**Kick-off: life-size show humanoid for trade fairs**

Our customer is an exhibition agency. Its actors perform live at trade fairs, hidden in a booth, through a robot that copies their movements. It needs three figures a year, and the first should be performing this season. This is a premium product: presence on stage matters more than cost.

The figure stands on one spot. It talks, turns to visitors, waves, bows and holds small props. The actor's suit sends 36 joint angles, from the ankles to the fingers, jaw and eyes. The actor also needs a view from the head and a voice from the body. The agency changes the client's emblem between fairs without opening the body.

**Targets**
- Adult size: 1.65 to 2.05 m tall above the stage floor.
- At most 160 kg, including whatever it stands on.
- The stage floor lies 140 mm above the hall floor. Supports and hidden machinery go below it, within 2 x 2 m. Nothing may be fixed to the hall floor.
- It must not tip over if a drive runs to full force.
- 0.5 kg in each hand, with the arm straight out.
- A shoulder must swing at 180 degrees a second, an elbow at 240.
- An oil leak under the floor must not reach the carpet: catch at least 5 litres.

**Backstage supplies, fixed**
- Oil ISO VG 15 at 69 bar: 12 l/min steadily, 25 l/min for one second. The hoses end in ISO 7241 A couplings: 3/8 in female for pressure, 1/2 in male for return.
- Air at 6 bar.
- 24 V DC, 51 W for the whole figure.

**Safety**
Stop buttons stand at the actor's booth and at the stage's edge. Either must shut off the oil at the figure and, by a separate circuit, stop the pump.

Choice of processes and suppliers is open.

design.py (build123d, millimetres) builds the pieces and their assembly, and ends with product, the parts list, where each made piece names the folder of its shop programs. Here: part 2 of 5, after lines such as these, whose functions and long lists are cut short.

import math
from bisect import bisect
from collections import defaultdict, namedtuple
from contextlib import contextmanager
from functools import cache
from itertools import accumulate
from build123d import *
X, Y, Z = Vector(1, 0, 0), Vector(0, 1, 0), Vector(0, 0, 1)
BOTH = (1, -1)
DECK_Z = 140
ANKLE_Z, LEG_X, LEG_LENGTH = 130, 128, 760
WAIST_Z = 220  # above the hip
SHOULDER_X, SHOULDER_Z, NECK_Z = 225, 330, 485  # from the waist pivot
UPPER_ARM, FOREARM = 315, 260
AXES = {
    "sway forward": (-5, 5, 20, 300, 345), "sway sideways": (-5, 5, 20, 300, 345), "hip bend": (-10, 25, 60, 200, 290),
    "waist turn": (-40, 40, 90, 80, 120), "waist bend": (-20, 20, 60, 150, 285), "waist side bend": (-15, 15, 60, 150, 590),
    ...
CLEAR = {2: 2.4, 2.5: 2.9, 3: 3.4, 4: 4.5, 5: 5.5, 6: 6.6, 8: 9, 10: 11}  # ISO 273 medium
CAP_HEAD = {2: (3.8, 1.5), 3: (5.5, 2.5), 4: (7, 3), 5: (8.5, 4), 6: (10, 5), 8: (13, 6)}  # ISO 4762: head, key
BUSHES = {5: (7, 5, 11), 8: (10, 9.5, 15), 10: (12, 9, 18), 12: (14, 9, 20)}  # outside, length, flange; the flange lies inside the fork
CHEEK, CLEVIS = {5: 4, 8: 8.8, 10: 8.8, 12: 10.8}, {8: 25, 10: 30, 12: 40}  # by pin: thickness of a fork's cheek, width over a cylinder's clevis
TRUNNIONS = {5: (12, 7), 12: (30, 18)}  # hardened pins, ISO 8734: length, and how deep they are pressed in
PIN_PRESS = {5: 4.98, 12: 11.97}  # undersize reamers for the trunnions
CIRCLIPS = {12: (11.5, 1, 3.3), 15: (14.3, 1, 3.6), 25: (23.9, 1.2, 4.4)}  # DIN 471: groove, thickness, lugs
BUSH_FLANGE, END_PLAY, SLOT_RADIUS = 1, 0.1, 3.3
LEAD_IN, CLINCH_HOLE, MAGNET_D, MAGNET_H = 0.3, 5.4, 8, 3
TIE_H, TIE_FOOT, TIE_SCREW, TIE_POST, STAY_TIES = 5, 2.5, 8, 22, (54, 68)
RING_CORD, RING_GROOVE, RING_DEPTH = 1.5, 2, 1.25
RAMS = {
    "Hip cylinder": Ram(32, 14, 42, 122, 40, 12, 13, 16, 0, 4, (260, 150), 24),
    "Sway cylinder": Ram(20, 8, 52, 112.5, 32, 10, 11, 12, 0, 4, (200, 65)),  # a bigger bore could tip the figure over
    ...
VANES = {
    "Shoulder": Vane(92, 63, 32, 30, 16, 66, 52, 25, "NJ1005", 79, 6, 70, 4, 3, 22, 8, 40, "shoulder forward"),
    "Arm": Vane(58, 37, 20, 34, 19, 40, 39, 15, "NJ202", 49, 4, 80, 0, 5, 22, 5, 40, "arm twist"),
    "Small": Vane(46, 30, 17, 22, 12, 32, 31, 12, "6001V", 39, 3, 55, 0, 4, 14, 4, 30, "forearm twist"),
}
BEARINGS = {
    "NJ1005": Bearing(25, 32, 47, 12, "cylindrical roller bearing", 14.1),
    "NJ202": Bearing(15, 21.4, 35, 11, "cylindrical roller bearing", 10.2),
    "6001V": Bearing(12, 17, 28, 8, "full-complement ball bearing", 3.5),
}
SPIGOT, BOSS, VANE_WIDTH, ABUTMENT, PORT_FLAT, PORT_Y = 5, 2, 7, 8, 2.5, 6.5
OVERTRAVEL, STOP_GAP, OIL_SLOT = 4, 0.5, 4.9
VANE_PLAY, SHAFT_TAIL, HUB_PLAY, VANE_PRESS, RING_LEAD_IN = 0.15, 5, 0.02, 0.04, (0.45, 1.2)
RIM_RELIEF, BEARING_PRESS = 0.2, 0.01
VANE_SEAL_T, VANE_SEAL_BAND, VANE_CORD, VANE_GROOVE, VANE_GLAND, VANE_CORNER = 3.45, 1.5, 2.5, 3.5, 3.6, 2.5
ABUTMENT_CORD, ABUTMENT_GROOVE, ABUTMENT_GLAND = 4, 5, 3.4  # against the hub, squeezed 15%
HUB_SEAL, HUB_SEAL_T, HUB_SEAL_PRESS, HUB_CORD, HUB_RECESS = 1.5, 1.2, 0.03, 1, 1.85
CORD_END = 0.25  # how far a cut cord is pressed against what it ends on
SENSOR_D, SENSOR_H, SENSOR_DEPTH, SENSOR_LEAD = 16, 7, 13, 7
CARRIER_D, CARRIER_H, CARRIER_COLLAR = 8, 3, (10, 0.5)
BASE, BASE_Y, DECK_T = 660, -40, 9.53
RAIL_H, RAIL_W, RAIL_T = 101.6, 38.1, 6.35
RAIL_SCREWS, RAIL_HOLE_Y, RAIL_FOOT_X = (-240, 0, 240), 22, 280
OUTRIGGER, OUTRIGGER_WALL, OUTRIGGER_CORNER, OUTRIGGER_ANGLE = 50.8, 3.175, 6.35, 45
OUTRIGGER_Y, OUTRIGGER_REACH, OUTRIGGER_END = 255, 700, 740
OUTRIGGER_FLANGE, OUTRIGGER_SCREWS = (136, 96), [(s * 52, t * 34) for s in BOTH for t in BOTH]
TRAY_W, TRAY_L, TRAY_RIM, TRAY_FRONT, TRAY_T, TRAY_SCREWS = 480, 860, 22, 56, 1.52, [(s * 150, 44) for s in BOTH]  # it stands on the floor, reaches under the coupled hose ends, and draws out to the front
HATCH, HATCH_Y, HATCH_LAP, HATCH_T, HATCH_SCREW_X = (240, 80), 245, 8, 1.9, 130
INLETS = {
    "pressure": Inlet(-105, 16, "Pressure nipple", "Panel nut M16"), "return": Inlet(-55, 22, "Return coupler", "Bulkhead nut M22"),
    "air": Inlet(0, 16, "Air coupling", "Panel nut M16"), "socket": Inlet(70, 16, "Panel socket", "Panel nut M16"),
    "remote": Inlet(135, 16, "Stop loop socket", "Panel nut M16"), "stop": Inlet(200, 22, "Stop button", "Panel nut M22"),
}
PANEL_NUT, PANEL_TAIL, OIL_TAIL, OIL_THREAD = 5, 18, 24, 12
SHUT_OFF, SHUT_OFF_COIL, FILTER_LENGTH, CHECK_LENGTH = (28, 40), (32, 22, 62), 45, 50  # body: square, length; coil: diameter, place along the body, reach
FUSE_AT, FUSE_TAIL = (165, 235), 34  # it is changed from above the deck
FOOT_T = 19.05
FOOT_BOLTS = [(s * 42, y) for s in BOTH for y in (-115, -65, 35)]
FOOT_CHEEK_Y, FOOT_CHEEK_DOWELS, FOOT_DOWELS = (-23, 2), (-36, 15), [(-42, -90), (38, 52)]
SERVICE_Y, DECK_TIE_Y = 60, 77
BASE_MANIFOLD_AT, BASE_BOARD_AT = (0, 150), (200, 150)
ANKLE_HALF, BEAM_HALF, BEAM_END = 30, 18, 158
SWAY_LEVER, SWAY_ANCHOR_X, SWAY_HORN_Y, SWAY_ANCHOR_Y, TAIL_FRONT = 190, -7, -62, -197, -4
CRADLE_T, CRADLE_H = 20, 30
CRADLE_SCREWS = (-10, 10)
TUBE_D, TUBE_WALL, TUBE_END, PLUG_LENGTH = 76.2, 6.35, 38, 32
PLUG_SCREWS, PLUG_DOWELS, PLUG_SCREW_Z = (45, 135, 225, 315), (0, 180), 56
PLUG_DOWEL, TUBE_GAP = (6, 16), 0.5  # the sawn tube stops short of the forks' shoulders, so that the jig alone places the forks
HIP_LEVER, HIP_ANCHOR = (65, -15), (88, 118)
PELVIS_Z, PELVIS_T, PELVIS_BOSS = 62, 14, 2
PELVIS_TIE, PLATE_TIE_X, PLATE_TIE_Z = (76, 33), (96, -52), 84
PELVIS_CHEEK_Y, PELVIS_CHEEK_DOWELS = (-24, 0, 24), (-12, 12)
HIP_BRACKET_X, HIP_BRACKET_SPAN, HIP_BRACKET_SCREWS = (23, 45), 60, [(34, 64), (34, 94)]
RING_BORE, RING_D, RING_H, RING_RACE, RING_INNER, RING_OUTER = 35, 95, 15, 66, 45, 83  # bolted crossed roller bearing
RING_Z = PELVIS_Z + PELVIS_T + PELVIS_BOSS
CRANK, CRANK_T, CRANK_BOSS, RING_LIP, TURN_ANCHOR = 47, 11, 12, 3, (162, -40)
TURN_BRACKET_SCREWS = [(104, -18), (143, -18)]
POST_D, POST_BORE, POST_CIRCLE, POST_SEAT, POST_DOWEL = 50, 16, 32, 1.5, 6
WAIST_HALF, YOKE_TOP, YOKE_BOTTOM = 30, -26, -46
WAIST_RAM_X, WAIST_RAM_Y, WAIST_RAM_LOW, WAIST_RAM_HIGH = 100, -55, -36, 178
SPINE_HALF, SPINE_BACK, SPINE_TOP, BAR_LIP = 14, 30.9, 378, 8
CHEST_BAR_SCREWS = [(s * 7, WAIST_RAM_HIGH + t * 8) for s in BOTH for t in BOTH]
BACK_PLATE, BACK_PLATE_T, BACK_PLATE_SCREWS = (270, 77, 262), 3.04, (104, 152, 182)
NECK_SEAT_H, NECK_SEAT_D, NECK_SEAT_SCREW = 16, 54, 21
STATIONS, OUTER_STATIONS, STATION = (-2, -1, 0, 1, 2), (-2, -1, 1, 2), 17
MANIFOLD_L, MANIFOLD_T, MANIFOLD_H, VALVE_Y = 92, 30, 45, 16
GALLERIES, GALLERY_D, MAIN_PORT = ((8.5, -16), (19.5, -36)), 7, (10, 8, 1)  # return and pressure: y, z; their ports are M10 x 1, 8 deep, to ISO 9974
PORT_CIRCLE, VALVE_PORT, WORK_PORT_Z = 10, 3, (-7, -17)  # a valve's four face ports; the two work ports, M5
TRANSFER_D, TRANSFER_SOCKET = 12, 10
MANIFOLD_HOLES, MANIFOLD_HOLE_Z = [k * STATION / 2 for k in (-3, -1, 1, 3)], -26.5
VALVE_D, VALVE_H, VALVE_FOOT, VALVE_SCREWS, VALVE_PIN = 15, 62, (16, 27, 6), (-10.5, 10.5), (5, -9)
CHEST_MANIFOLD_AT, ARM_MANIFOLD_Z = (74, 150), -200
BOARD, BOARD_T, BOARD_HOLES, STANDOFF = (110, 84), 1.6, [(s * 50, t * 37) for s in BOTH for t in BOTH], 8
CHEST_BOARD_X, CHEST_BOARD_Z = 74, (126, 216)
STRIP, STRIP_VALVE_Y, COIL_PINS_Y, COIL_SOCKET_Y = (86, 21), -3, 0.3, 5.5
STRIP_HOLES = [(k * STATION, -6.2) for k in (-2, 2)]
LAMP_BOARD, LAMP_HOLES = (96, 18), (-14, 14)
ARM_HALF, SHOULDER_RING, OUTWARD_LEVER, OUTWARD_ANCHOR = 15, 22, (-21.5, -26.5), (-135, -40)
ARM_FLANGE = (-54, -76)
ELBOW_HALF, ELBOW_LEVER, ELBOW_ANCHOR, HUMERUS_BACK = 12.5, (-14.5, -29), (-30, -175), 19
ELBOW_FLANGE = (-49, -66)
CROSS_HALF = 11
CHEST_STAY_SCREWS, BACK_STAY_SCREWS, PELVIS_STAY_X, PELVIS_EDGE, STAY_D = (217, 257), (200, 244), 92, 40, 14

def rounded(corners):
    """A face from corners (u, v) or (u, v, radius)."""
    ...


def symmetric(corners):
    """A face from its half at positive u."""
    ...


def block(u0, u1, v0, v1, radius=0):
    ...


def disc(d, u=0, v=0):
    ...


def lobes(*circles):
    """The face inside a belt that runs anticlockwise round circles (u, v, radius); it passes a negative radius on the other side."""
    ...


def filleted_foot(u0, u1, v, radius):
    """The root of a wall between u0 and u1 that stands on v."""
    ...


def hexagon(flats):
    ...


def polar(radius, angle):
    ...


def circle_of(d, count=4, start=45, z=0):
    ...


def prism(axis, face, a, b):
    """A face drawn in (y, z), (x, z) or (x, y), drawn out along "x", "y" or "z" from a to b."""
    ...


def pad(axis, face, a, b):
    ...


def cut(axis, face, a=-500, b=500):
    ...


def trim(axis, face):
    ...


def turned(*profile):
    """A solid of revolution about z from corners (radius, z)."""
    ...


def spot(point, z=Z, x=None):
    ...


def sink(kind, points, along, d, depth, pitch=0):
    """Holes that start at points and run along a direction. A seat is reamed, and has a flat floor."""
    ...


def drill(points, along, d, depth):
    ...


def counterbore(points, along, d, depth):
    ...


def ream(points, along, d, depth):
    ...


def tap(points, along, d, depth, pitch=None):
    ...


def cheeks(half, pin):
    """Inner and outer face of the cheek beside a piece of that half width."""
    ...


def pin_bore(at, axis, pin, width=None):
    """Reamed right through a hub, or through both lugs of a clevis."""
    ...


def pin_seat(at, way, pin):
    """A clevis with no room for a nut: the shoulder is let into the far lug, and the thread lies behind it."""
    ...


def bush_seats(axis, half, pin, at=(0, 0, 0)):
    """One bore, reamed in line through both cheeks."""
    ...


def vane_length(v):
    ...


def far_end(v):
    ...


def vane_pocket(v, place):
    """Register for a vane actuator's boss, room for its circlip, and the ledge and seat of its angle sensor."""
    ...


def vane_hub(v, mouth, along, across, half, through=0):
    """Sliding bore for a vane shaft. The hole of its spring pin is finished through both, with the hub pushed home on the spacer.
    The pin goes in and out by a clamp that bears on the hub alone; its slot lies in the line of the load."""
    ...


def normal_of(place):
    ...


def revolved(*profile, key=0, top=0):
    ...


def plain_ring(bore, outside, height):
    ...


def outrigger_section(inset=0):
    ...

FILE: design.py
@cache
def make_bulkhead(d, bore, reach):
    """A coupling or socket that goes through a panel, whose face lies at z = 0."""
    with BuildPart() as fitting:
        pad("z", hexagon(d + 6), 0, 6)
        pad("z", disc(d), -PANEL_TAIL, reach)
        cut("z", disc(bore), -PANEL_TAIL if reach > 20 else 8)
    return fitting.part


def make_pressure_nipple():
    """ISO 7241 A, 3/8 in, male."""
    with BuildPart() as nipple:
        add(turned((0, -OIL_TAIL), (8, -OIL_TAIL), (8, 0), (9.5, 0), (9.5, 18), (8, 19), (8, 22), (9.5, 23), (9.5, 25), (8.65, 26), (8.65, 33), (7.5, 34), (0, 34)))
        pad("z", hexagon(22), 0, 12)
        cut("z", disc(8))
    return nipple.part


def make_return_coupler():
    """ISO 7241 A, 1/2 in, female."""
    with BuildPart() as coupler:
        add(turned((0, -OIL_TAIL), (11, -OIL_TAIL), (11, 0), (13, 0), (13, 22), (19, 22, 1), (19, 48, 1), (10.3, 48), (10.3, 24), (0, 24)))
        pad("z", hexagon(27), 0, 12)
        cut("z", disc(11))
    return coupler.part


def make_shut_off_valve():
    """Its body screws onto the nipple's tail, along z; cartridge and coil go in afterwards, and stand along -x."""
    (side, length), (coil, z, reach) = SHUT_OFF, SHUT_OFF_COIL
    with BuildPart() as valve:
        pad("z", block(-side / 2, side / 2, -side / 2, side / 2, 2), 0, length)
        pad("x", Pos(0, z) * hexagon(22), -side / 2 - 6, -side / 2)
        pad("x", disc(coil, 0, z), 6 - reach, -side / 2 - 6)
        pad("x", Pos(0, z) * hexagon(17), -reach, 6 - reach)
        cut("z", disc(8))
        for low in (0, length - OIL_THREAD):
            cut("z", disc(16), low, low + OIL_THREAD)
    return valve.part


def make_oil_filter():
    with BuildPart() as case:
        pad("z", hexagon(24), 0, FILTER_LENGTH)
        pad("z", disc(16), 1 - OIL_THREAD, 0)
        cut("z", disc(8))
    return case.part


def make_check_valve():
    with BuildPart() as valve:
        pad("z", hexagon(27), 0, CHECK_LENGTH)
        cut("z", disc(22), 0, OIL_THREAD)
        cut("z", disc(8))
    return valve.part


def make_fuse_holder():
    return revolved((0, -FUSE_TAIL), (6, -FUSE_TAIL), (6, -PANEL_TAIL), (8, -PANEL_TAIL), (8, 0), (10.5, 0), (10.5, 3), (8, 3), (8, 13, 1), (0, 13))


def make_stop_button():
    return revolved((0, -42), (10, -42), (10, -14), (11, -14), (11, 0), (15, 0), (15, 12), (20, 16), (20, 28, 6), (0, 31))


@cache
def make_tie_mount():
    """The bundle lies along x on its bridge."""
    with BuildPart() as mount:
        pad("y", rounded([(-5, 0), (12, 0), (12, TIE_FOOT), (5, TIE_FOOT), (5, TIE_H), (-5, TIE_H)]) - block(-3, 3, 1, 3.2), -4.5, 4.5)
        cut("z", disc(CLEAR[3], TIE_SCREW))
    return mount.part


@cache
def make_tie_post():
    return revolved((2.25, 0), (5, 0), (5, TIE_POST - 3), (6, TIE_POST - 2), (6, TIE_POST), (2.25, TIE_POST))


@cache
def make_air_splitter():
    with BuildPart() as splitter:
        pad("y", symmetric([(6, -17), (6, -8), (11, 0), (11, 17)]), 0, 12)
        cut("y", disc(CLEAR[5]))
    return splitter.part


# ================================================================ seats of tie mounts, on the left or the right (s): each lies on its screw
def round_seat(d, angle, z, along=Z):
    return spot((*polar(d / 2, angle), z), polar(1, angle), along)


def tie_seat(name, s=1):
    stator_d, middle = VANES["Shoulder"].outside, vane_length(VANES["Shoulder"]) / 2
    return {
        "rail": spot((RAIL_T, s * 60, -78), X, Y), "calf": round_seat(TUBE_D, 90, 113), "knee": round_seat(TUBE_D, 90, 383), "thigh": round_seat(TUBE_D, 90, 638),
        "bar": spot((s * 58, WAIST_RAM_Y + 10, WAIST_RAM_HIGH - 4), Y, -Z), "spine": spot((0, stator_d / 2, 342), Y, -Z),
        "top": round_seat(stator_d, s * -122, 22, polar(1, s * -32)), "chest": round_seat(stator_d, s * 60, middle, -Z),
        "arm head": round_seat(VANES["Arm"].outside, s * 33, -58), "elbow link": round_seat(VANES["Small"].outside, 90 + s * 60, -53),
        "yoke": spot((-cheeks(CROSS_HALF, 5)[1], 0, -21), -X, Y * -s),
    }[name]


def tie_threads(*names, sides=BOTH, on=Location()):
    for seat in (on * tie_seat(name, s) for name in names for s in sides):
        tap([seat.position], -normal_of(seat), 3, 6.6)


# ================================================================ base
def rail(side):
    """Mitred channel along y, its web on x = 0 and its top on z = 0."""
    with BuildPart() as channel:
        pad("y", block(0, RAIL_W, -RAIL_H, 0), -BASE / 2, BASE / 2)
        cut("y", block(RAIL_T, RAIL_W, RAIL_T - RAIL_H, -RAIL_T))
        trim("z", rounded([(0, -BASE / 2), (BASE / 2, 0), (0, BASE / 2)]))
        tap([(RAIL_HOLE_Y, y, 0) for y in RAIL_SCREWS], -Z, 6, RAIL_T)
        drill([(RAIL_HOLE_Y, -RAIL_FOOT_X, -RAIL_H)], Z, CLEAR[10], RAIL_T)
        if side == "front":
            tap([(0, y, z + DECK_T - DECK_Z) for y, z in TRAY_SCREWS], X, 5, RAIL_T)
        elif side == "rear":
            for fitting in INLETS.values():
                drill([(0, fitting.x, -RAIL_H / 2)], X, fitting.thread + 0.5, RAIL_T)
            tie_threads("rail")
        else:
            tap([(0, s * OUTRIGGER_Y + y, z - RAIL_H / 2) for s in BOTH for y, z in OUTRIGGER_SCREWS], X, 8, RAIL_T)
    return channel.part


@cache
def make_base_rail():
    return rail("side")


def make_front_rail():
    return rail("front")


def make_rear_rail():
    return rail("rear")


@cache
def make_outrigger():
    """It runs along x from the middle of its mitre."""
    slant = OUTRIGGER * math.tan(math.radians(OUTRIGGER_ANGLE))
    with BuildPart() as tube:
        pad("x", outrigger_section() - outrigger_section(OUTRIGGER_WALL), -slant, OUTRIGGER_END)
        trim("z", rounded([(-slant, -OUTRIGGER), (OUTRIGGER_END, -OUTRIGGER), (OUTRIGGER_END, OUTRIGGER), (slant, OUTRIGGER)]))
        drill([(OUTRIGGER_REACH, 0, OUTRIGGER / 2)], -Z, CLEAR[10], OUTRIGGER)
    return tube.part


@cache
def make_outrigger_flange():
    wide, high = OUTRIGGER_FLANGE
    with BuildPart() as flange:
        pad("z", block(-wide / 2, wide / 2, -high / 2, high / 2, 8), 0, DECK_T)
        drill([(*p, DECK_T) for p in OUTRIGGER_SCREWS], -Z, CLEAR[8], DECK_T)
    return flange.part


RAIL_PLACES = [Pos(0, BASE_Y, -DECK_T) * Rot(0, 0, turn) * Pos(0, -BASE / 2) for turn in (0, 90, 270, 180)]
DECK_SCREWS = [(place * Pos(x, RAIL_HOLE_Y, DECK_T)).position for place in RAIL_PLACES for x in RAIL_SCREWS]
HATCH_SCREWS = [(s * HATCH_SCREW_X, BASE_Y + t * HATCH_Y, 0) for s in BOTH for t in BOTH]
BASE_MANIFOLD_PLACE = spot((*BASE_MANIFOLD_AT, -DECK_T), Y, X)
BASE_BOARD_PLACE = spot((*BASE_BOARD_AT, -DECK_T), -Z, X)
SWAY_BLOCK_SCREWS = [(0, SWAY_ANCHOR_Y + s * 32) for s in BOTH]
FOOT_CHEEK_X, TAIL_Y = sum(cheeks(ANKLE_HALF, 12)) / 2 + 3, sum(cheeks(BEAM_HALF, 12)) / 2


def ankle_windows(x):
    cut("z", block(x - 30, x + 30, -34, 44, 6))
    cut("z", block(x - 24, x + 24, SERVICE_Y - 10, SERVICE_Y + 11, 8))


def make_deck():
    with BuildPart() as deck:
        pad("z", block(-BASE / 2, BASE / 2, BASE_Y - BASE / 2, BASE_Y + BASE / 2, 3), -DECK_T, 0)
        for s in BOTH:
            ankle_windows(s * LEG_X)
            cut("z", Pos(0, BASE_Y + s * HATCH_Y) * block(-HATCH[0] / 2, HATCH[0] / 2, -HATCH[1] / 2, HATCH[1] / 2, 20))  # over the valves and inlets, and ahead of the front cylinder
        tap(HATCH_SCREWS, -Z, 5, DECK_T)
        ream([(0, SWAY_ANCHOR_Y, 0), *((s * LEG_X + x, y, 0) for s in BOTH for x, y in FOOT_DOWELS)], -Z, 8, DECK_T)
        tap([(s * LEG_X + x, y, 0) for s in BOTH for x, y in FOOT_BOLTS], -Z, 8, DECK_T)
        drill(DECK_SCREWS, -Z, CLEAR[6], DECK_T)
        drill([(*FUSE_AT, 0)], -Z, 16.5, DECK_T)
        drill([(*p, 0) for p in SWAY_BLOCK_SCREWS], -Z, CLEAR[8], DECK_T)
        tap(manifold_screws(BASE_MANIFOLD_PLACE), Z, 4, DECK_T)
        tap([(s * LEG_X, DECK_TIE_Y, 0) for s in BOTH], -Z, 4, DECK_T)
        tap([(BASE_BOARD_PLACE * Pos(*p)).position for p in BOARD_HOLES], Z, 3, DECK_T)
    return deck.part


@cache
def make_hatch_cover():
    x, y = HATCH_SCREW_X + 10, HATCH[1] / 2 + HATCH_LAP
    with BuildPart() as cover:
        pad("z", block(-x, x, -y, y, 10), 0, HATCH_T)
        drill([(s * HATCH_SCREW_X, 0, HATCH_T) for s in BOTH], -Z, CLEAR[5], HATCH_T)
    return cover.part


def tray_profile(inset, top):
    """Seen along x; the outside of its front wall lies on y = 0."""
    return rounded([(inset, top), (inset, inset, 2 * TRAY_T - inset), (TRAY_L - inset, inset, 2 * TRAY_T - inset), (TRAY_L - inset, top)])


def make_drip_tray():
    """Floor, front and back are one bent sheet; its two sides are welded on oil-tight, and it holds 8 litres."""
    with BuildPart() as tray:
        pad("x", tray_profile(0, TRAY_FRONT) - tray_profile(TRAY_T, 2 * TRAY_FRONT), -TRAY_W / 2, TRAY_W / 2)
        cut("x", block(BASE / 2, 2 * BASE, TRAY_RIM, 2 * TRAY_FRONT))
        drill([(x, 0, z) for x, z in TRAY_SCREWS], Y, CLEAR[6], TRAY_T)
    return tray.part


@cache
def make_tray_side():
    with BuildPart() as side:
        pad("z", tray_profile(0, TRAY_RIM), 0, TRAY_T)
    return side.part


def make_sway_block():
    z, half, gap = ANKLE_Z - SWAY_LEVER, CLEVIS[10] / 2, RAMS["Sway cylinder"].width / 2
    with BuildPart() as anchor:
        pad("x", Pos(SWAY_ANCHOR_Y, 0) * symmetric([(12, z - 12, 8), (12, z + 20, 8), (42, -DECK_T - 22, 4), (42, -DECK_T)]), -half, half)
        cut("y", block(-gap, gap, z - 30, z + 16))
        pin_bore((0, SWAY_ANCHOR_Y, z), -X, 10)
        tap([(*p, -DECK_T) for p in SWAY_BLOCK_SCREWS], -Z, 8, 17)
        ream([(0, SWAY_ANCHOR_Y, -DECK_T)], -Z, 8, 15)
    return anchor.part


def work_ports(station, stations):
    """Heights of a valve's two work ports. Beside a main port in the middle, the high one lies nearer, which leaves room for both fittings."""
    return WORK_PORT_Z[::-1 if station < 0 and 0 not in stations else 1]


def manifold(stations, inner=0):
    """Return and pressure galleries run along x. From each valve, four drillings go down: to the galleries, and to two work ports in the +y face.
    inner: the end that has sockets for the transfer tubes in place of ports."""
    with BuildPart() as body:
        pad("y", block(*(s * (MANIFOLD_L / 2 + TRANSFER_SOCKET * (s == inner)) for s in (-1, 1)), -MANIFOLD_H, 0, 2), 0, MANIFOLD_T)
        for s in BOTH:
            reach = MANIFOLD_L / 2 + TRANSFER_SOCKET * (s == inner)
            ends = [(s * reach, *p) for p in GALLERIES]
            drill(ends, X * -s, GALLERY_D, reach + 1 + s * STATION / 2)
            if s == inner:
                sink("seat", ends, X * -s, TRANSFER_D, TRANSFER_SOCKET)
            else:
                tap(ends, X * -s, *MAIN_PORT)
        for k in stations:
            x = k * STATION
            for s, z, (_, gallery) in zip((-1, 1), work_ports(k, stations), GALLERIES):
                drill([(x, VALVE_Y + s * PORT_CIRCLE / 2, 0)], -Z, VALVE_PORT, -gallery - 1 - s)
                drill([(x + s * PORT_CIRCLE / 2, VALVE_Y, 0)], -Z, VALVE_PORT, 2 - z)
                drill([(x + s * PORT_CIRCLE / 2, MANIFOLD_T, z)], -Y, 2.5, MANIFOLD_T - VALVE_Y)
                tap([(x + s * PORT_CIRCLE / 2, MANIFOLD_T, z)], -Y, 5, 5)
            tap([(x, VALVE_Y + y, 0) for y in VALVE_SCREWS], -Z, 3, 7)
            drill([(x + VALVE_PIN[0], VALVE_Y + VALVE_PIN[1], 0)], -Z, 2, 2.5)
        if 0 not in stations:  # the galleries branch off at the middle
            for y, z in GALLERIES:
                drill([(0, MANIFOLD_T, z)], -Y, 6.5, MANIFOLD_T - y)
                tap([(0, MANIFOLD_T, z)], -Y, *MAIN_PORT)
        drill([(x, MANIFOLD_T, MANIFOLD_HOLE_Z) for x in MANIFOLD_HOLES], -Y, CLEAR[4], MANIFOLD_T)
    return body.part


def manifold_screws(place, plugged=0):
    """Where its two screws leave a manifold's back. An arm's stands off centre, and uses the holes nearer its plugged end."""
    return [(place * Pos(x, 0, MANIFOLD_HOLE_Z)).position for x in (MANIFOLD_HOLES[plugged > 0::2] if plugged else MANIFOLD_HOLES[::3])]


@cache
def make_manifold():
    return manifold(STATIONS)


def make_branch_manifold():
    return manifold(OUTER_STATIONS)


def make_left_chest_manifold():
    return manifold(STATIONS, 1)


def make_right_chest_manifold():
    return manifold(OUTER_STATIONS, -1)


TRANSFER_HALF = CHEST_MANIFOLD_AT[0] - MANIFOLD_L / 2 - 0.5
TRANSFER_RING = TRANSFER_HALF - 4


@cache
def make_transfer_tube():
    """Joins the galleries of the two chest manifolds through the spine, and floats between them on an O-ring at each end."""
    r, root, z = (TRANSFER_D - END_PLAY) / 2, TRANSFER_D / 2 - RING_DEPTH, TRANSFER_RING - RING_GROOVE / 2
    end = [(r, z), (root, z), (root, z + RING_GROOVE), (r, z + RING_GROOVE), (r, TRANSFER_HALF - 0.5), (r - 0.5, TRANSFER_HALF), (GALLERY_D / 2, TRANSFER_HALF)]
    return revolved(*end, *((u, -v) for u, v in reversed(end)))


def circuit_board(size, holes=()):
    with BuildPart() as board:
        pad("z", block(-size[0] / 2, size[0] / 2, -size[1] / 2, size[1] / 2), 0, BOARD_T)
        for x, y in holes:
            cut("z", disc(3.2, x, y))
    return board.part


@cache
def make_controller_board():
    return circuit_board(BOARD, BOARD_HOLES)


@cache
def make_coil_board():
    return circuit_board(STRIP, STRIP_HOLES)


@cache
def make_lamp_board():
    return circuit_board(LAMP_BOARD, [(x, 0) for x in LAMP_HOLES])


# ================================================================ feet and legs
@cache
def make_foot_plate():
    with BuildPart() as plate:
        pad("z", symmetric([(52, -136, 16), (52, 46, 20), (34, 77, 14)]), 0, FOOT_T)
        ankle_windows(0)
        drill([(*p, FOOT_T) for p in FOOT_BOLTS], -Z, CLEAR[8], FOOT_T)
        cheek_screws = [(s * FOOT_CHEEK_X, y, 0) for s in BOTH for y in FOOT_CHEEK_Y]
        drill(cheek_screws, Z, CLEAR[8], FOOT_T)
        counterbore(cheek_screws, Z, 14, 9)
        ream([(s * FOOT_CHEEK_X, y, 0) for s in BOTH for y in FOOT_CHEEK_DOWELS], Z, 6, FOOT_T)
        ream([(*p, 0) for p in FOOT_DOWELS], Z, 8, FOOT_T)
    return plate.part


def foot_cheek(s):
    inner, outer = cheeks(ANKLE_HALF, 12)
    sole = FOOT_T - ANKLE_Z
    with BuildPart() as cheek:
        pad("x", lobes((0, 0, 16), (-44, sole, 0), (22, sole, 0)), s * inner, s * (outer + 6))
        cut("x", block(-60, 60, -30, 30), s * outer, s * 60)
        ream([(s * inner, 0, 0)], X * s, BUSHES[12][0], outer - inner)
        tap([(s * FOOT_CHEEK_X, y, sole) for y in FOOT_CHEEK_Y], Z, 8, 17)
        ream([(s * FOOT_CHEEK_X, y, sole) for y in FOOT_CHEEK_DOWELS], Z, 6, 9)
    return cheek.part


@cache
def make_left_foot_cheek():
    return foot_cheek(1)


@cache
def make_right_foot_cheek():
    return foot_cheek(-1)


@cache
def make_ankle_cross():
    with BuildPart() as cross:
        pad("y", symmetric([(19, -SWAY_LEVER - CRADLE_H / 2, 3), (19, -30, 12), (ANKLE_HALF, -13, 4), (ANKLE_HALF, 14, 4)]), -BEAM_HALF, BEAM_HALF)
        cut("y", block(-40, 40, -300, -SWAY_LEVER + 52), TAIL_FRONT - 1)  # room for the tail's clevis
        for s in BOTH:
            ream([(s * ANKLE_HALF, 0, 0)], X * -s, PIN_PRESS[12], TRUNNIONS[12][1])
        pin_bore((0, 0, 0), Y, 12, 2 * BEAM_HALF)
        tap([(x, -BEAM_HALF, -SWAY_LEVER) for x in CRADLE_SCREWS], Y, 8, BEAM_HALF + TAIL_FRONT - 1)
    return cross.part


def make_cradle_beam():
    front, end, half, gap, x = -BEAM_HALF - CRADLE_T, LEG_X + 22, CLEVIS[10] / 2, RAMS["Sway cylinder"].width / 2, SWAY_ANCHOR_X
    with BuildPart() as beam:
        pad("z", rounded([(-end, front, 3), (-half, front, 8), (-half, SWAY_HORN_Y - 12, 2), (half, SWAY_HORN_Y - 12, 2), (half, front, 8), (end, front, 3), (end, -BEAM_HALF),
                          (x + 12, -BEAM_HALF, 10), (x + 12, TAIL_Y + half, 2), (x - 24, TAIL_Y + half, 8), (x - 30, -BEAM_HALF, 10), (-end, -BEAM_HALF)]),
            -SWAY_LEVER - CRADLE_H / 2, -SWAY_LEVER + CRADLE_H / 2)
        cut("z", block(-gap, gap, -100, SWAY_HORN_Y + 15, SLOT_RADIUS))
        cut("z", block(x - 15, 50, TAIL_Y - gap, TAIL_Y + gap, SLOT_RADIUS))
        pin_bore((0, SWAY_HORN_Y, -SWAY_LEVER), -X, 10)
        pin_seat((x, TAIL_Y, -SWAY_LEVER), Y, 10)
        drill([(s * LEG_X + u, front, -SWAY_LEVER) for s in BOTH for u in CRADLE_SCREWS], Y, CLEAR[8], CRADLE_T)
    return beam.part


def plug_screws(radius, z, angles=PLUG_SCREWS):
    return [spot((*polar(radius, a), z), polar(1, a)) for a in angles]


def leg_fork(tail):
    """Plugs a leg tube's end; the left ankle's has a tail that reaches under the deck"""
    inner, outer = cheeks(BEAM_HALF, 12)
    plug, back, gap, z = TUBE_D - 2 * TUBE_WALL - 0.3, TAIL_Y + CLEVIS[10] / 2, RAMS["Sway cylinder"].width / 2, -SWAY_LEVER
    with BuildPart() as fork:
        pad("z", disc(TUBE_D), TUBE_END - 10, TUBE_END)
        pad("z", disc(plug), TUBE_END, TUBE_END + PLUG_LENGTH)
        cheek = symmetric([(20, -20, 19), (20, TUBE_END - 10)])
        pad("y", cheek, -outer, -inner)
        pad("y", cheek, inner, outer)
        if tail:
            side = rounded([(TAIL_FRONT, z - 20), (back, z - 20), (back, z + 24, 10), (outer, z + 44, 10), (outer, 0), (inner, 0), (inner, z + 44, 10), (TAIL_FRONT, z + 20, 10)])
            add(prism("y", symmetric([(12, z - 12, 11), (20, -60, 100), (20, 0)]), TAIL_FRONT, back) & prism("x", side, -20, 20))
            cut("x", block(TAIL_Y - gap, TAIL_Y + gap, z - 30, z + 15, SLOT_RADIUS))
            pad("x", block(-inner, inner, TUBE_END - 20, TUBE_END - 9) - block(-inner, inner, -20, TUBE_END - 10, 10), -20, 20)
            pin_seat((0, TAIL_Y, z), Y, 10)
        bush_seats(Y, BEAM_HALF, 12)
        for place in plug_screws(plug / 2, PLUG_SCREW_Z):
            tap([place.position], -normal_of(place), 6, 15)
        for place in plug_screws(plug / 2, PLUG_SCREW_Z, PLUG_DOWELS):
            ream([place.position], -normal_of(place), PLUG_DOWEL[0], PLUG_DOWEL[1] - TUBE_WALL)
    return fork.part


@cache
def make_leg_fork():
    return leg_fork(False)


def make_tail_fork():
    return leg_fork(True)


def leg_tube(s):
    """Both legs are bonded side by side in one jig, with two parallel ground bars through their forks' bushes.
    After the cure, and still in the jig, two dowel holes are reamed through the tube into each fork; the screws go in last."""
    with BuildPart() as tube:
        pad("z", disc(TUBE_D), TUBE_END + TUBE_GAP, LEG_LENGTH - TUBE_END - TUBE_GAP)
        cut("z", disc(TUBE_D - 2 * TUBE_WALL), 0, LEG_LENGTH)
        for z in (PLUG_SCREW_Z, LEG_LENGTH - PLUG_SCREW_Z):
            for place in plug_screws(TUBE_D / 2, z):
                drill([place.position], -normal_of(place), CLEAR[6], TUBE_WALL + 1)
            for place in plug_screws(TUBE_D / 2, z, PLUG_DOWELS):
                ream([place.position], -normal_of(place), PLUG_DOWEL[0], TUBE_WALL + 1)
        for place in saddle_screws("thigh", s) + saddle_screws("shin", s):
            tap([place.position], -normal_of(place), 5, TUBE_WALL + 1)
        tie_threads("calf", "knee", "thigh", sides=[s])
    return tube.part


def make_left_leg_tube():
    return leg_tube(1)


def make_right_leg_tube():
    return leg_tube(-1)


# ================================================================ pelvis and waist
def make_hip_beam():
    half, gap, tip = CLEVIS[12] / 2, RAMS["Hip cylinder"].width / 2, HIP_LEVER[0] + 12
    with BuildPart() as beam:
        pad("z", symmetric([(BEAM_END, -BEAM_HALF), (BEAM_END, BEAM_HALF), (half, BEAM_HALF, 10), (half, tip, 2)]), -27, 18)
        cut("z", block(-gap, gap, HIP_LEVER[0] - 22, 100, 7))
        cut("z", block(-50, 50, 30, 100), HIP_LEVER[1] + 11)
        trim("y", symmetric([(36, -27, 10), (52, -16, 10), (BEAM_END, -16, 3), (BEAM_END, 18, 3)]))
        for s in BOTH:
            ream([(s * BEAM_END, 0, 0)], X * -s, PIN_PRESS[12], TRUNNIONS[12][1])
            pin_bore((s * LEG_X, 0, 0), Y, 12, 2 * BEAM_HALF)
        pin_bore((0, *HIP_LEVER), -X, 12)
    return beam.part


PELVIS_CHEEK_X = sum(cheeks(BEAM_END, 12)) / 2


@cache
def make_pelvis_cheek():
    inner, outer = cheeks(BEAM_END, 12)
    with BuildPart() as cheek:
        pad("x", rounded([(-11, -16, 12), (11, -16, 12), (33, PELVIS_Z - 24, 10), (33, PELVIS_Z), (-33, PELVIS_Z), (-33, PELVIS_Z - 24, 10)]), inner, outer)
        ream([(inner, 0, 0)], X, BUSHES[12][0], outer - inner)
        tap([(PELVIS_CHEEK_X, y, PELVIS_Z) for y in PELVIS_CHEEK_Y], -Z, 6, 13)
        ream([(PELVIS_CHEEK_X, y, PELVIS_Z) for y in PELVIS_CHEEK_DOWELS], -Z, 6, 9)
    return cheek.part


def make_pelvis_plate():
    top, end, edge = PELVIS_Z + PELVIS_T, PELVIS_CHEEK_X + 8, PELVIS_EDGE
    with BuildPart() as plate:
        pad("z", symmetric([(end, -edge, 6), (end, edge, 6), (56, edge, 7), (46, 104, 6), (HIP_BRACKET_X[0], 104, 6), (HIP_BRACKET_X[0], edge, 7)]), PELVIS_Z, top)
        pad("z", disc(RING_RACE - 8), top, RING_Z)
        pad("z", disc(RING_BORE - 0.04), RING_Z, RING_Z + 3)
        drill(circle_of(RING_INNER, 8, 22.5, RING_Z), -Z, CLEAR[4], PELVIS_T + PELVIS_BOSS)
        drill([(s * PELVIS_CHEEK_X, y, top) for s in BOTH for y in PELVIS_CHEEK_Y], -Z, CLEAR[6], PELVIS_T)
        ream([(s * PELVIS_CHEEK_X, y, PELVIS_Z) for s in BOTH for y in PELVIS_CHEEK_DOWELS], Z, 6, PELVIS_T)
        drill([(s * x, y, top) for s in BOTH for x, y in HIP_BRACKET_SCREWS], -Z, CLEAR[8], PELVIS_T)
        tap([(*p, top) for p in TURN_BRACKET_SCREWS], -Z, 8, PELVIS_T)
        for name, way in (("pelvis", -1), ("seat", 1)):
            tap([(x, way * edge, top - PELVIS_T / 2) for x in hip_stay_screws(name)], Y * -way, 5, 12)
        tap([(s * PELVIS_TIE[0], PELVIS_TIE[1], top) for s in BOTH], -Z, 4, PELVIS_T)
    return plate.part


def hip_bracket(s):
    """The two stand either side of the hip cylinder, and are its clevis"""
    top, (inner, outer), gap, half = PELVIS_Z + PELVIS_T, HIP_BRACKET_X, RAMS["Hip cylinder"].width / 2, HIP_BRACKET_SPAN / 2
    with BuildPart() as bracket:
        pad("x", lobes((*HIP_ANCHOR, 16), (60, top + 22, 6), (54, top, 0), (104, top, 0)), s * inner, s * outer)
        pad("x", disc(26, *HIP_ANCHOR), s * gap, s * inner)
        cut("x", block(0, 200, HIP_ANCHOR[1] - 14, 200), s * half, s * outer)
        ream([(s * gap, *HIP_ANCHOR)], X * s, 12, half - gap)
        tap([(s * x, y, top) for x, y in HIP_BRACKET_SCREWS], Z, 8, 18)
    return bracket.part


def make_left_hip_bracket():
    return hip_bracket(1)


def make_right_hip_bracket():
    return hip_bracket(-1)


CRANK_Z = RING_Z + RING_H - WAIST_Z  # the flange's underside, from the waist pivot
TURN_Z = RING_Z + RING_H + CRANK_T + CRANK_BOSS
TURN_GAP = RAMS["Turn cylinder"].width
TURN_EYE_Z = TURN_Z + TURN_GAP / 2


def turn_clevis(x, y, eye, back):
    """Stands on the piece below the turn cylinder's eye, and is shut toward +x or -x."""
    pad("z", rounded([(x - back * 12, y - 12, 11), (x + back * 22, y - 12, 4), (x + back * 22, y + 12, 4), (x - back * 12, y + 12, 11)]), eye - TURN_GAP / 2 - CRANK_BOSS, eye + CLEVIS[10] / 2)
    add(prism("y", block(x - back * 20, x + back * 14.5, eye - TURN_GAP / 2, eye + TURN_GAP / 2, SLOT_RADIUS), y - 13, y + 13), mode=Mode.SUBTRACT)
    pin_seat((x, y, eye), Z, 10)


def make_turn_bracket():
    top, (x, y) = PELVIS_Z + PELVIS_T, TURN_ANCHOR
    with BuildPart() as bracket:
        pad("z", lobes((x - 2, y - 1, 12), (x + 18, y - 9, 4), (x + 18, y + 9, 4), (*TURN_BRACKET_SCREWS[1], 12), (*TURN_BRACKET_SCREWS[0], 12)), top, TURN_Z - CRANK_BOSS)
        cut("z", block(PELVIS_CHEEK_X - 7, 200, -80, 40), top, top + 8)
        turn_clevis(x, y, TURN_EYE_Z, 1)
        holes = [(*p, TURN_Z - CRANK_BOSS) for p in TURN_BRACKET_SCREWS]
        drill(holes, -Z, CLEAR[8], TURN_Z - CRANK_BOSS - top)
        counterbore(holes, -Z, 14, 12)
    return bracket.part


def make_waist_flange():
    top = CRANK_Z + CRANK_T
    with BuildPart() as flange:
        pad("z", lobes((0, 0, RING_D / 2 + RING_LIP), (-18, -CRANK - 8, 5), (1, -CRANK - 1, 12)), CRANK_Z - RING_LIP, top)
        turn_clevis(0, -CRANK, TURN_EYE_Z - WAIST_Z, -1)
        cut("z", disc(RING_D + 0.04), CRANK_Z - RING_LIP, CRANK_Z)  # register for the bearing's outer ring
        cut("z", disc(RING_RACE + 8), CRANK_Z, CRANK_Z + 1)
        cut("z", disc(POST_D + 0.04), top - POST_SEAT, top)
        tap(circle_of(RING_OUTER, 8, 22.5, CRANK_Z), Z, 4, CRANK_T)
        drill(circle_of(POST_CIRCLE, z=CRANK_Z + 1), Z, CLEAR[6], CRANK_T)
        counterbore(circle_of(POST_CIRCLE, z=CRANK_Z + 1), Z, 11.5, 3.5)
        ream([(POST_CIRCLE / 2, 0, top - POST_SEAT)], -Z, POST_DOWEL, CRANK_T - POST_SEAT - 1)
    return flange.part


def make_waist_post():
    low, high, r = CRANK_Z + CRANK_T - POST_SEAT, YOKE_BOTTOM + POST_SEAT, POST_D / 2
    with BuildPart() as post:
        add(turned((POST_BORE / 2, low), (r - 0.5, low), (r, low + 0.5), (r, high - 0.5), (r - 0.5, high), (POST_BORE / 2, high)))
        tap(circle_of(POST_CIRCLE, z=low), Z, 6, 13)
        tap(circle_of(POST_CIRCLE, z=high), -Z, 6, 14)
        for z, way in ((low, Z), (high, -Z)):
            ream([(POST_CIRCLE / 2, 0, z)], way, POST_DOWEL, 8.5)
    return post.part


def waist_clevis():
    """The outline of a cross bar's left end, from its front round to its back: the clevis opens to the front."""
    x, y, half, gap = WAIST_RAM_X, WAIST_RAM_Y, CLEVIS[10] / 2, RAMS["Waist cylinder"].width / 2
    return [(x - gap, y - 11, 2), (x - gap, y + 17, 5), (x + gap, y + 17, 5), (x + gap, y - 11, 2), (x + half, y - 11, 2), (x + half, y + 29, 8), (x - half - 4, y + 29, 8)]


def make_waist_yoke():
    inner, outer = cheeks(WAIST_HALF, 12)
    with BuildPart() as yoke:
        pad("z", symmetric([*waist_clevis(), (66, WAIST_RAM_Y + 16, 10), (outer, WAIST_RAM_Y + 16, 10), (outer, 20, 4), (24, 29, 4)]), YOKE_BOTTOM, YOKE_TOP)
        for s in BOTH:
            pad("x", lobes((0, 0, 16), (-16, YOKE_TOP, 0), (16, YOKE_TOP, 0)), s * inner, s * outer)
        cut("z", disc(POST_D + 0.04), YOKE_BOTTOM, YOKE_BOTTOM + POST_SEAT)
        bush_seats(X, WAIST_HALF, 12)
        for s in BOTH:
            pin_seat((s * WAIST_RAM_X, WAIST_RAM_Y, WAIST_RAM_LOW), X * s, 10)
        drill(circle_of(POST_CIRCLE, z=YOKE_TOP), -Z, CLEAR[6], YOKE_TOP - YOKE_BOTTOM)
        counterbore(circle_of(POST_CIRCLE, z=YOKE_TOP), -Z, 11, 6)
        ream([(POST_CIRCLE / 2, 0, YOKE_BOTTOM + POST_SEAT)], Z, POST_DOWEL, 8.5)
    return yoke.part

def cross_piece(half_x, half_y, bore_x, bore_y, height):
    """Both bores go right through, so that pressed pins can be driven out"""
    with BuildPart() as cross:
        pad("z", block(-half_x, half_x, -half_y, half_y, 5.5), -height / 2, height / 2)
        pin_bore((0, 0, 0), X, bore_x, 2 * half_x)
        pin_bore((0, 0, 0), Y, bore_y, 2 * half_y)
    return cross.part


def make_waist_cross():
    return cross_piece(WAIST_HALF, BEAM_HALF, PIN_PRESS[12], 12, 24)


@cache
def make_small_cross():
    return cross_piece(CROSS_HALF, CROSS_HALF, PIN_PRESS[5], PIN_PRESS[5], 10)


# ================================================================ trunk
def shoulder_vane_place(s):
    return spot((s * SPINE_HALF, 0, SHOULDER_Z), X * s, -Z)


def make_spine():
    v, back, (inner, outer) = VANES["Shoulder"], SPINE_BACK, cheeks(BEAM_HALF, 12)
    with BuildPart() as spine:
        pad("x", symmetric([(outer, -SPINE_HALF), (outer, 20), (back, 30), (back, SHOULDER_Z - 50, 14), (46, SHOULDER_Z - 28, 14), (46, SHOULDER_Z + 28, 14), (back, SPINE_TOP, 4)]), -SPINE_HALF, SPINE_HALF)
        trim("y", symmetric([(SPINE_HALF, -SPINE_HALF, 13), (SPINE_HALF, 400)]))
        cut("x", block(-inner, inner, -40, 30, 7))
        cut("x", block(-15, 15, 48, 92, 12))
        drill([(SPINE_HALF, back - y, CHEST_MANIFOLD_AT[1] + z) for y, z in GALLERIES], -X, TRANSFER_D + 2, 2 * SPINE_HALF)  # for the transfer tubes
        for s in BOTH:
            vane_pocket(v, shoulder_vane_place(s))
        bush_seats(Y, BEAM_HALF, 12)
        tap([(SPINE_HALF, y, SHOULDER_Z + z) for y, z, _ in circle_of(v.circle)], -X, v.bolt, SPINE_HALF)
        tap([(-SPINE_HALF, y, SHOULDER_Z + z) for y, z, _ in circle_of(v.circle)], X, v.bolt, SPINE_HALF)
        drill([(s * (SPINE_HALF - SENSOR_LEAD), 46, SHOULDER_Z) for s in BOTH], -Y, 5, 40)
        tap([(x, -back, z) for x, z in CHEST_BAR_SCREWS], Y, 6, 16)
        tap([(0, -back, z) for z in CHEST_STAY_SCREWS], Y, 5, 14)
        tap([(0, back, z) for z in BACK_PLATE_SCREWS + BACK_STAY_SCREWS], -Y, 5, 11)
        tap([(0, s * NECK_SEAT_SCREW, SPINE_TOP) for s in BOTH], -Z, 5, 12)
        tie_threads("spine", sides=[1])
    return spine.part


def make_chest_bar():
    end = WAIST_RAM_X + CLEVIS[10] / 2
    with BuildPart() as bar:
        pad("z", symmetric([*waist_clevis(), (72, WAIST_RAM_Y + 10, 8), (SPINE_HALF + 11, WAIST_RAM_Y + 10, 8), (SPINE_HALF + 11, BAR_LIP - SPINE_BACK, 3)]), WAIST_RAM_HIGH - 15, WAIST_RAM_HIGH + 15)
        cut("z", block(-SPINE_HALF - 0.03, SPINE_HALF + 0.03, -SPINE_BACK, 0))  # its lips straddle the spine and carry the side bend
        trim("y", Pos(0, WAIST_RAM_HIGH) * symmetric([(20, -15), (70, -10), (end, -10), (end, 10), (70, 10), (20, 15)]))
        for s in BOTH:
            pin_seat((s * WAIST_RAM_X, WAIST_RAM_Y, WAIST_RAM_HIGH), X * s, 10)
        drill([(x, WAIST_RAM_Y - 11, z) for x, z in CHEST_BAR_SCREWS], Y, CLEAR[6], 36)
        tie_threads("bar")
    return bar.part


BACK_PLATE_PLACE = spot((0, SPINE_BACK + BACK_PLATE_T, 0), -Y, X)


def chest_manifold_place(s):
    return spot((s * CHEST_MANIFOLD_AT[0], SPINE_BACK, CHEST_MANIFOLD_AT[1]), Z, -X)


def chest_board_place(s, z):
    return spot((s * CHEST_BOARD_X, SPINE_BACK + BACK_PLATE_T, z), Y, -X)


def back_plate_nuts():
    manifolds = [p for s in BOTH for p in manifold_screws(chest_manifold_place(s))]
    return [(p.X, p.Z) for p in manifolds] + [(x, PLATE_TIE_Z) for x in PLATE_TIE_X]


def make_back_plate():
    width, low, high = BACK_PLATE

    def flat(places):
        return [(p.position.X, p.position.Z, 0) for p in places]

    with BuildPart() as plate:
        pad("z", block(-width / 2, width / 2, low, high, 10), 0, BACK_PLATE_T)
        drill([(0, z, 0) for z in BACK_PLATE_SCREWS + BACK_STAY_SCREWS], Z, CLEAR[5], BACK_PLATE_T)
        drill([(*p, 0) for p in back_plate_nuts()], Z, CLINCH_HOLE, BACK_PLATE_T)
        tap(flat(chest_board_place(s, z) * Pos(*p) for s in BOTH for z in CHEST_BOARD_Z for p in BOARD_HOLES), Z, 3, BACK_PLATE_T)
    return plate.part


# ================================================================ vane actuators: the mounting face lies on z = 0, the shaft leaves along +z
def port_face(v):
    return v.outside / 2 - PORT_FLAT


def seal_land(v):
    return v.hub - 2 * HUB_SEAL


def stator_blank(v):
    """As turned: a pilot bore, and at each end the spigot's bore with a lead-in of 20 degrees for its O-ring."""
    low, high, rim, r, (wide, long) = v.plate, v.plate + v.length, SPIGOT - RIM_RELIEF, v.spigot / 2, RING_LEAD_IN
    return turned((v.outside / 2, low - rim), (v.outside / 2, high + rim), (r + wide, high + rim), (r, high + rim - long), (r, high),
                  (v.shaft / 2, high), (v.shaft / 2, low), (r, low), (r, low - rim + long), (r + wide, low - rim))


def chamber(v):
    """The two oil rooms; at rest the vane lies along -x. The abutment parts them, with a slot from a port on each side of it"""
    least, most = AXES[v.axis][:2]
    first, last = 180 - most - OVERTRAVEL, 180 - least + OVERTRAVEL
    flank, track, slot_y = math.degrees(math.asin(VANE_WIDTH / v.bore)), (v.bore - OIL_SLOT) / 2, (ABUTMENT + OIL_SLOT) / 2
    mouth, port = (math.sqrt(r ** 2 - slot_y ** 2) for r in (v.hub / 2 + STOP_GAP, track))
    with BuildSketch(mode=Mode.PRIVATE) as rooms:
        add(rounded([(0, 0), *(polar(v.bore, angle) for angle in (first, (first + last) / 2, last))]))
        for angle in (first, last):
            Rectangle(v.bore, VANE_WIDTH, angle, align=(Align.MIN, Align.CENTER))
        Circle(v.bore / 2, mode=Mode.INTERSECT)
        with Locations(polar(track, first - flank), polar(track, last + flank)):  # room for the edges of the vane's tip
            Circle(OIL_SLOT / 2)
        Circle(v.hub / 2 + STOP_GAP)
        Rectangle(v.bore, 2 * slot_y, align=(Align.MIN, Align.CENTER), mode=Mode.SUBTRACT)
        Circle(v.hub / 2 + END_PLAY)
        with Locations([((mouth + port) / 2, s * slot_y) for s in BOTH]):
            SlotCenterToCenter(port - mouth, OIL_SLOT)
    return rooms.face()


def stator(v):
    low, high, rim = v.plate, v.plate + v.length, SPIGOT - RIM_RELIEF
    with BuildPart() as housing:
        add(stator_blank(v))
        cut("z", block(port_face(v), 60, -60, 60))
        cut("z", chamber(v))
        cut("z", block(0, v.hub / 2 + ABUTMENT_GLAND, -ABUTMENT_GROOVE / 2, ABUTMENT_GROOVE / 2, 2.45))
        drill(circle_of(v.circle, z=high + rim), -Z, CLEAR[v.bolt], v.length + 2 * rim)
        ports = [(port_face(v), s * PORT_Y, (low + high) / 2) for s in BOTH]
        drill(ports, -X, 4.2, port_face(v) - v.bore / 2 + 5)
        tap(ports, -X, 5, 5)
        if v is VANES["Shoulder"]:
            tie_threads("top", "chest", sides=(1,))
            tie_threads("top", sides=(-1,), on=far_end(v))
    return housing.part


def end_plate(v):
    _, race, outside, width, *_ = BEARINGS[v.bearing]
    outside -= BEARING_PRESS
    face, seat, bore, r = v.plate - SPIGOT, width - BOSS, seal_land(v) / 2 + 0.05, v.spigot / 2 - 0.02
    groove, root = face + (SPIGOT - RING_GROOVE) / 2, v.spigot / 2 - RING_DEPTH
    recess, floor = v.hub / 2, v.plate - HUB_RECESS
    with BuildPart() as plate:
        add(turned((outside / 2 + LEAD_IN, -BOSS), (v.boss / 2 - 0.02 - LEAD_IN, -BOSS), (v.boss / 2 - 0.02, LEAD_IN - BOSS), (v.boss / 2 - 0.02, 0),
                   (v.outside / 2 - LEAD_IN, 0), (v.outside / 2, LEAD_IN), (v.outside / 2, face), (r, face),
                   (r, groove), (root, groove), (root, groove + RING_GROOVE), (r, groove + RING_GROOVE), (r, v.plate - LEAD_IN), (r - LEAD_IN, v.plate),
                   (recess, v.plate), (recess, floor), (bore + LEAD_IN, floor), (bore, floor - 2 * LEAD_IN),
                   (bore, seat + 0.5), (race / 2 + 1, seat + 0.5), (race / 2 + 1, seat), (outside / 2, seat), (outside / 2, LEAD_IN - BOSS)))
        drill(circle_of(v.circle), Z, CLEAR[v.bolt], face)
        if v.sunk:
            counterbore(circle_of(v.circle), Z, CAP_HEAD[v.bolt][0] + 0.5, v.sunk)
    return plate.part


def hub_seal(v):
    return plain_ring(seal_land(v) + END_PLAY, v.hub + HUB_SEAL_PRESS, HUB_SEAL_T)


def shaft_seals(v):
    return v.plate - 3.5, v.plate + v.length + 3.5


def vane_ends(v):
    return v.plate + VANE_PLAY, v.plate + v.length - VANE_PLAY


def vane_foot(v, width, play=0):
    return block(-width / 2, width / 2, v.plate + VANE_GLAND + play, v.plate + v.length - VANE_GLAND - play, SLOT_RADIUS)


def shaft_steps(v):
    """Diameter, from, to: rear journal, seal land, hub, seal land, front journal, and the end that carries the next link."""
    seat, journal, length = BEARINGS[v.bearing].width - BOSS, v.shaft + BEARING_PRESS, vane_length(v)
    places = (-SHAFT_TAIL, seat, *vane_ends(v), length - seat, length + BOSS, length + v.gap + v.grip)
    return list(zip((journal, seal_land(v), v.hub, seal_land(v), journal, v.shaft - HUB_PLAY), places, places[1:]))


def shaft_grooves(v):
    """Diameter, from, to: for the circlip and the two O-rings."""
    groove, thickness, _ = CIRCLIPS[v.shaft]
    return [(groove, -BOSS - thickness, END_PLAY - BOSS), *((seal_land(v) - 2 * RING_DEPTH, z - RING_GROOVE / 2, z + RING_GROOVE / 2) for z in shaft_seals(v))]


def vane_shaft(v):
    (r0, tail), *corners, (r1, end) = [(d / 2, z) for d, *ends in shaft_steps(v) for z in ends]
    with BuildPart() as shaft:
        add(turned((0, tail), (r0 - 0.5, tail), (r0, tail + 0.5), *corners, (r1, end - 0.5), (r1 - 0.5, end), (0, end)))
        for d, low, high in shaft_grooves(v):
            cut("z", disc(v.bore) - disc(d), low, high)
        cut("x", vane_foot(v, VANE_WIDTH - VANE_PRESS, VANE_PRESS / 2), -v.hub, 0)
        ream([(0, 0, tail)], Z, CARRIER_D, CARRIER_H + 0.2)
        ream([(0, v.shaft / 2, end - v.grip / 2)], -Y, v.pin, v.shaft)
    return shaft.part


def vane_core(v, inset=VANE_GLAND):
    """What the vane's seal wraps, seen along y: it lies that far inside the chamber."""
    return block(inset - v.bore / 2, 10, v.plate + inset, v.plate + v.length - inset, VANE_CORNER + VANE_GLAND - inset)


def vane(v):
    """Its foot is pressed into the hub until it bottoms on the axis; a groove round its tip and both ends carries the seal"""
    half, root = VANE_WIDTH / 2, -v.hub / 2 - END_PLAY
    with BuildPart() as blade:
        pad("x", block(-half, half, *vane_ends(v)), -math.sqrt((v.bore / 2 - END_PLAY) ** 2 - half ** 2), root)
        cut("y", block(-v.bore, 0, 0, vane_length(v)) - vane_core(v), -VANE_GROOVE / 2, VANE_GROOVE / 2)
        pad("x", vane_foot(v, VANE_WIDTH), root, 0)
    return blade.part


def vane_seal(v):
    """The PTFE cap. The two edges of its tip scrape the bore, and its legs end on the hub and the hub's seals"""
    tip = math.sqrt((v.bore / 2) ** 2 - (VANE_SEAL_T / 2) ** 2)
    with BuildPart() as seal:
        pad("z", block(-tip, -v.hub / 2, v.plate, v.plate + v.length) - vane_core(v, VANE_SEAL_BAND), 0, VANE_SEAL_T)
    return seal.part


def vane_cord_path(v):
    inset = (VANE_SEAL_BAND + VANE_GLAND) / 2
    tip, end, low, high = inset - v.bore / 2, CORD_END - v.hub / 2, v.plate + inset, v.plate + v.length - inset
    with BuildLine() as path:
        FilletPolyline((end, 0, low), (tip, 0, low), (tip, 0, high), (end, 0, high), radius=VANE_CORNER + VANE_GLAND - inset)
    return path.wire()


@cache
def make_vane_cord(size):
    path = vane_cord_path(VANES[size])
    with BuildPart() as cord:
        with BuildSketch(Plane(path @ 0, z_dir=path % 0)):
            Circle(VANE_CORD / 2)
        sweep(path=path)
    return cord.part


@cache
def make_abutment_seal(size):
    v = VANES[size]
    with BuildPart() as cord:
        pad("z", disc(ABUTMENT_CORD, (v.hub + ABUTMENT_GLAND) / 2), v.plate - CORD_END, v.plate + v.length + CORD_END)
    return cord.part


@cache
def make_shoulder_stator():
    return stator(VANES["Shoulder"])


@cache
def make_shoulder_end_plate():
    return end_plate(VANES["Shoulder"])


@cache
def make_shoulder_hub_seal():
    return hub_seal(VANES["Shoulder"])


@cache
def make_shoulder_vane():
    return vane(VANES["Shoulder"])


@cache
def make_shoulder_vane_seal():
    return vane_seal(VANES["Shoulder"])


@cache
def make_shoulder_vane_shaft():
    return vane_shaft(VANES["Shoulder"])


@cache
def make_arm_stator():
    return stator(VANES["Arm"])


@cache
def make_arm_end_plate():
    return end_plate(VANES["Arm"])


@cache
def make_arm_hub_seal():
    return hub_seal(VANES["Arm"])


@cache
def make_arm_vane():
    return vane(VANES["Arm"])


@cache
def make_arm_vane_seal():
    return vane_seal(VANES["Arm"])


@cache
def make_arm_vane_shaft():
    return vane_shaft(VANES["Arm"])


@cache
def make_small_stator():
    return stator(VANES["Small"])


@cache
def make_small_end_plate():
    return end_plate(VANES["Small"])


@cache
def make_small_hub_seal():
    return hub_seal(VANES["Small"])


@cache
def make_small_vane():
    return vane(VANES["Small"])


@cache
def make_small_vane_seal():
    return vane_seal(VANES["Small"])


@cache
def make_small_vane_shaft():
    return vane_shaft(VANES["Small"])


def vane_flange_holes(v, place, lead, radius):
    tap([(place * Pos(*p)).position for p in circle_of(v.circle)], -normal_of(place), v.bolt, v.bolt_length - vane_length(v) + 2)
    add(spot(place.position, normal_of(place), lead) * prism("z", block(0, radius, -2.5, 2.5), -SENSOR_LEAD - 2.5, 0), mode=Mode.SUBTRACT)  # for the angle sensor's lead; it also drains the pocket


# ================================================================ arms, drawn as the left one
ARM_VANE_PLACE = spot((0, 0, ARM_FLANGE[1]), -Z, Y)
HUMERUS_TOP = ARM_FLANGE[1] - vane_length(VANES["Arm"]) - VANES["Arm"].gap
FOREARM_TOP = FOREARM + ELBOW_FLANGE[1] - vane_length(VANES["Small"]) - VANES["Small"].gap  # above the wrist


def arm_manifold_place(s):
    return spot((s * STATION / 2, HUMERUS_BACK, ARM_MANIFOLD_Z), -Z, -X)


def forearm_vane_place(s):
    return spot((0, 0, ELBOW_FLANGE[1]), -Z, X * -s)


@cache
def make_shoulder_fork():
    v, (inner, outer), (ax, az), gap = VANES["Shoulder"], cheeks(ARM_HALF, 10), OUTWARD_ANCHOR, RAMS["Short cylinder"].width / 2
    root = SPINE_HALF + vane_length(v) + v.gap - SHOULDER_X
    with BuildPart() as fork:
        pad("y", lobes((0, 0, SHOULDER_RING), (-44, 34, -20), (root + 24, 15, 5), (root, 20, 0), (root, az - 12, 0), (ax + 1, az - 1, 11),
                       (ax + 18, -24, -6.5), (-38, -33, -20)), -outer, outer)
        cut("z", block(root + 34, 40, -inner, inner, 7))
        for s in BOTH:
            cut("y", block(root - 1, ax + 30, -60, -24), s * CLEVIS[10] / 2, s * outer)
        cut("y", block(root - 1, ax + 30, -60, -26), -gap, gap)
        bush_seats(Y, ARM_HALF, 10)
        vane_hub(v, (root, 0, 0), X, Y, outer)
        pin_bore((ax, 0, az), Y, 10)
    return fork.part


@cache
def make_arm_head():
    v, (top, bottom), (lx, lz), r = VANES["Arm"], ARM_FLANGE, OUTWARD_LEVER, RAMS["Short cylinder"]
    with BuildPart() as head:
        pad("z", disc(v.outside), bottom, top)
        pad("y", lobes((0, 0, 15), (lx, lz, 12), (-18, top + 8, -7), (-11, top, 0), (15, top, 0)), -ARM_HALF, ARM_HALF)
        pad("y", filleted_foot(-11, 15, top, 7), -ARM_HALF, ARM_HALF)
        cut("x", block(-r.width / 2, r.width / 2, lz - 16, 30, SLOT_RADIUS), -50, lx + r.eye + 1)
        vane_pocket(v, ARM_VANE_PLACE)
        pin_bore((0, 0, 0), Y, 10)
        pin_bore((lx, 0, lz), Y, 10)
        vane_flange_holes(v, ARM_VANE_PLACE, X, v.outside / 2)
        tie_threads("arm head")
    return head.part


@cache
def make_humerus():
    v, (inner, outer), (ay, az), top, elbow = VANES["Arm"], cheeks(ELBOW_HALF, 8), ELBOW_ANCHOR, HUMERUS_TOP, -UPPER_ARM
    gap = RAMS["Elbow cylinder"].width / 2
    with BuildPart() as bone:
        pad("x", lobes((0, elbow, 15), (HUMERUS_BACK - 20, elbow + 40, 20), (HUMERUS_BACK, top, 0), (-19, top, 0), (ay, az, 10), (-9, az - 17, -7), (-14, elbow + 28, -12)), -outer, outer)
        for a, b in ((-outer, -CLEVIS[8] / 2), (-gap, gap), (CLEVIS[8] / 2, outer)):
            cut("x", block(-60, -19, az - 20, 0), a, b)
        cut("y", block(-inner, inner, elbow - 30, elbow + 32, 7))
        bush_seats(X, ELBOW_HALF, 8, (0, 0, elbow))
        vane_hub(v, (0, 0, top), -Z, X, outer)
        pin_bore((0, ay, az), X, 8)
        tap(manifold_screws(arm_manifold_place(1), 1), -Y, 4, 11.5)
    return bone.part


@cache
def make_elbow_link():
    v, (top, bottom), (ly, lz), r = VANES["Small"], ELBOW_FLANGE, ELBOW_LEVER, RAMS["Elbow cylinder"]
    with BuildPart() as link:
        pad("z", disc(v.outside), bottom, top)
        pad("x", lobes((0, 0, 11), (ly, lz, 9), (ly + 4.5, top + 6.5, -4.5), (ly + 9, top, 0), (11, top, 0)), -ELBOW_HALF, ELBOW_HALF)
        pad("x", filleted_foot(ly + 9, 11, top, 6.5), -ELBOW_HALF, ELBOW_HALF)
        for high, floor in ((lz + 14, ly + r.eye + 1), (20, -9)):
            cut("y", block(-r.width / 2, r.width / 2, lz - 13, high, SLOT_RADIUS), -50, floor)
        vane_pocket(v, forearm_vane_place(1))
        pin_bore((0, 0, 0), X, 8)
        pin_bore((0, ly, lz), X, 8)
        vane_flange_holes(v, forearm_vane_place(1), Y, v.outside / 2)
        tie_threads("elbow link")
    return link.part
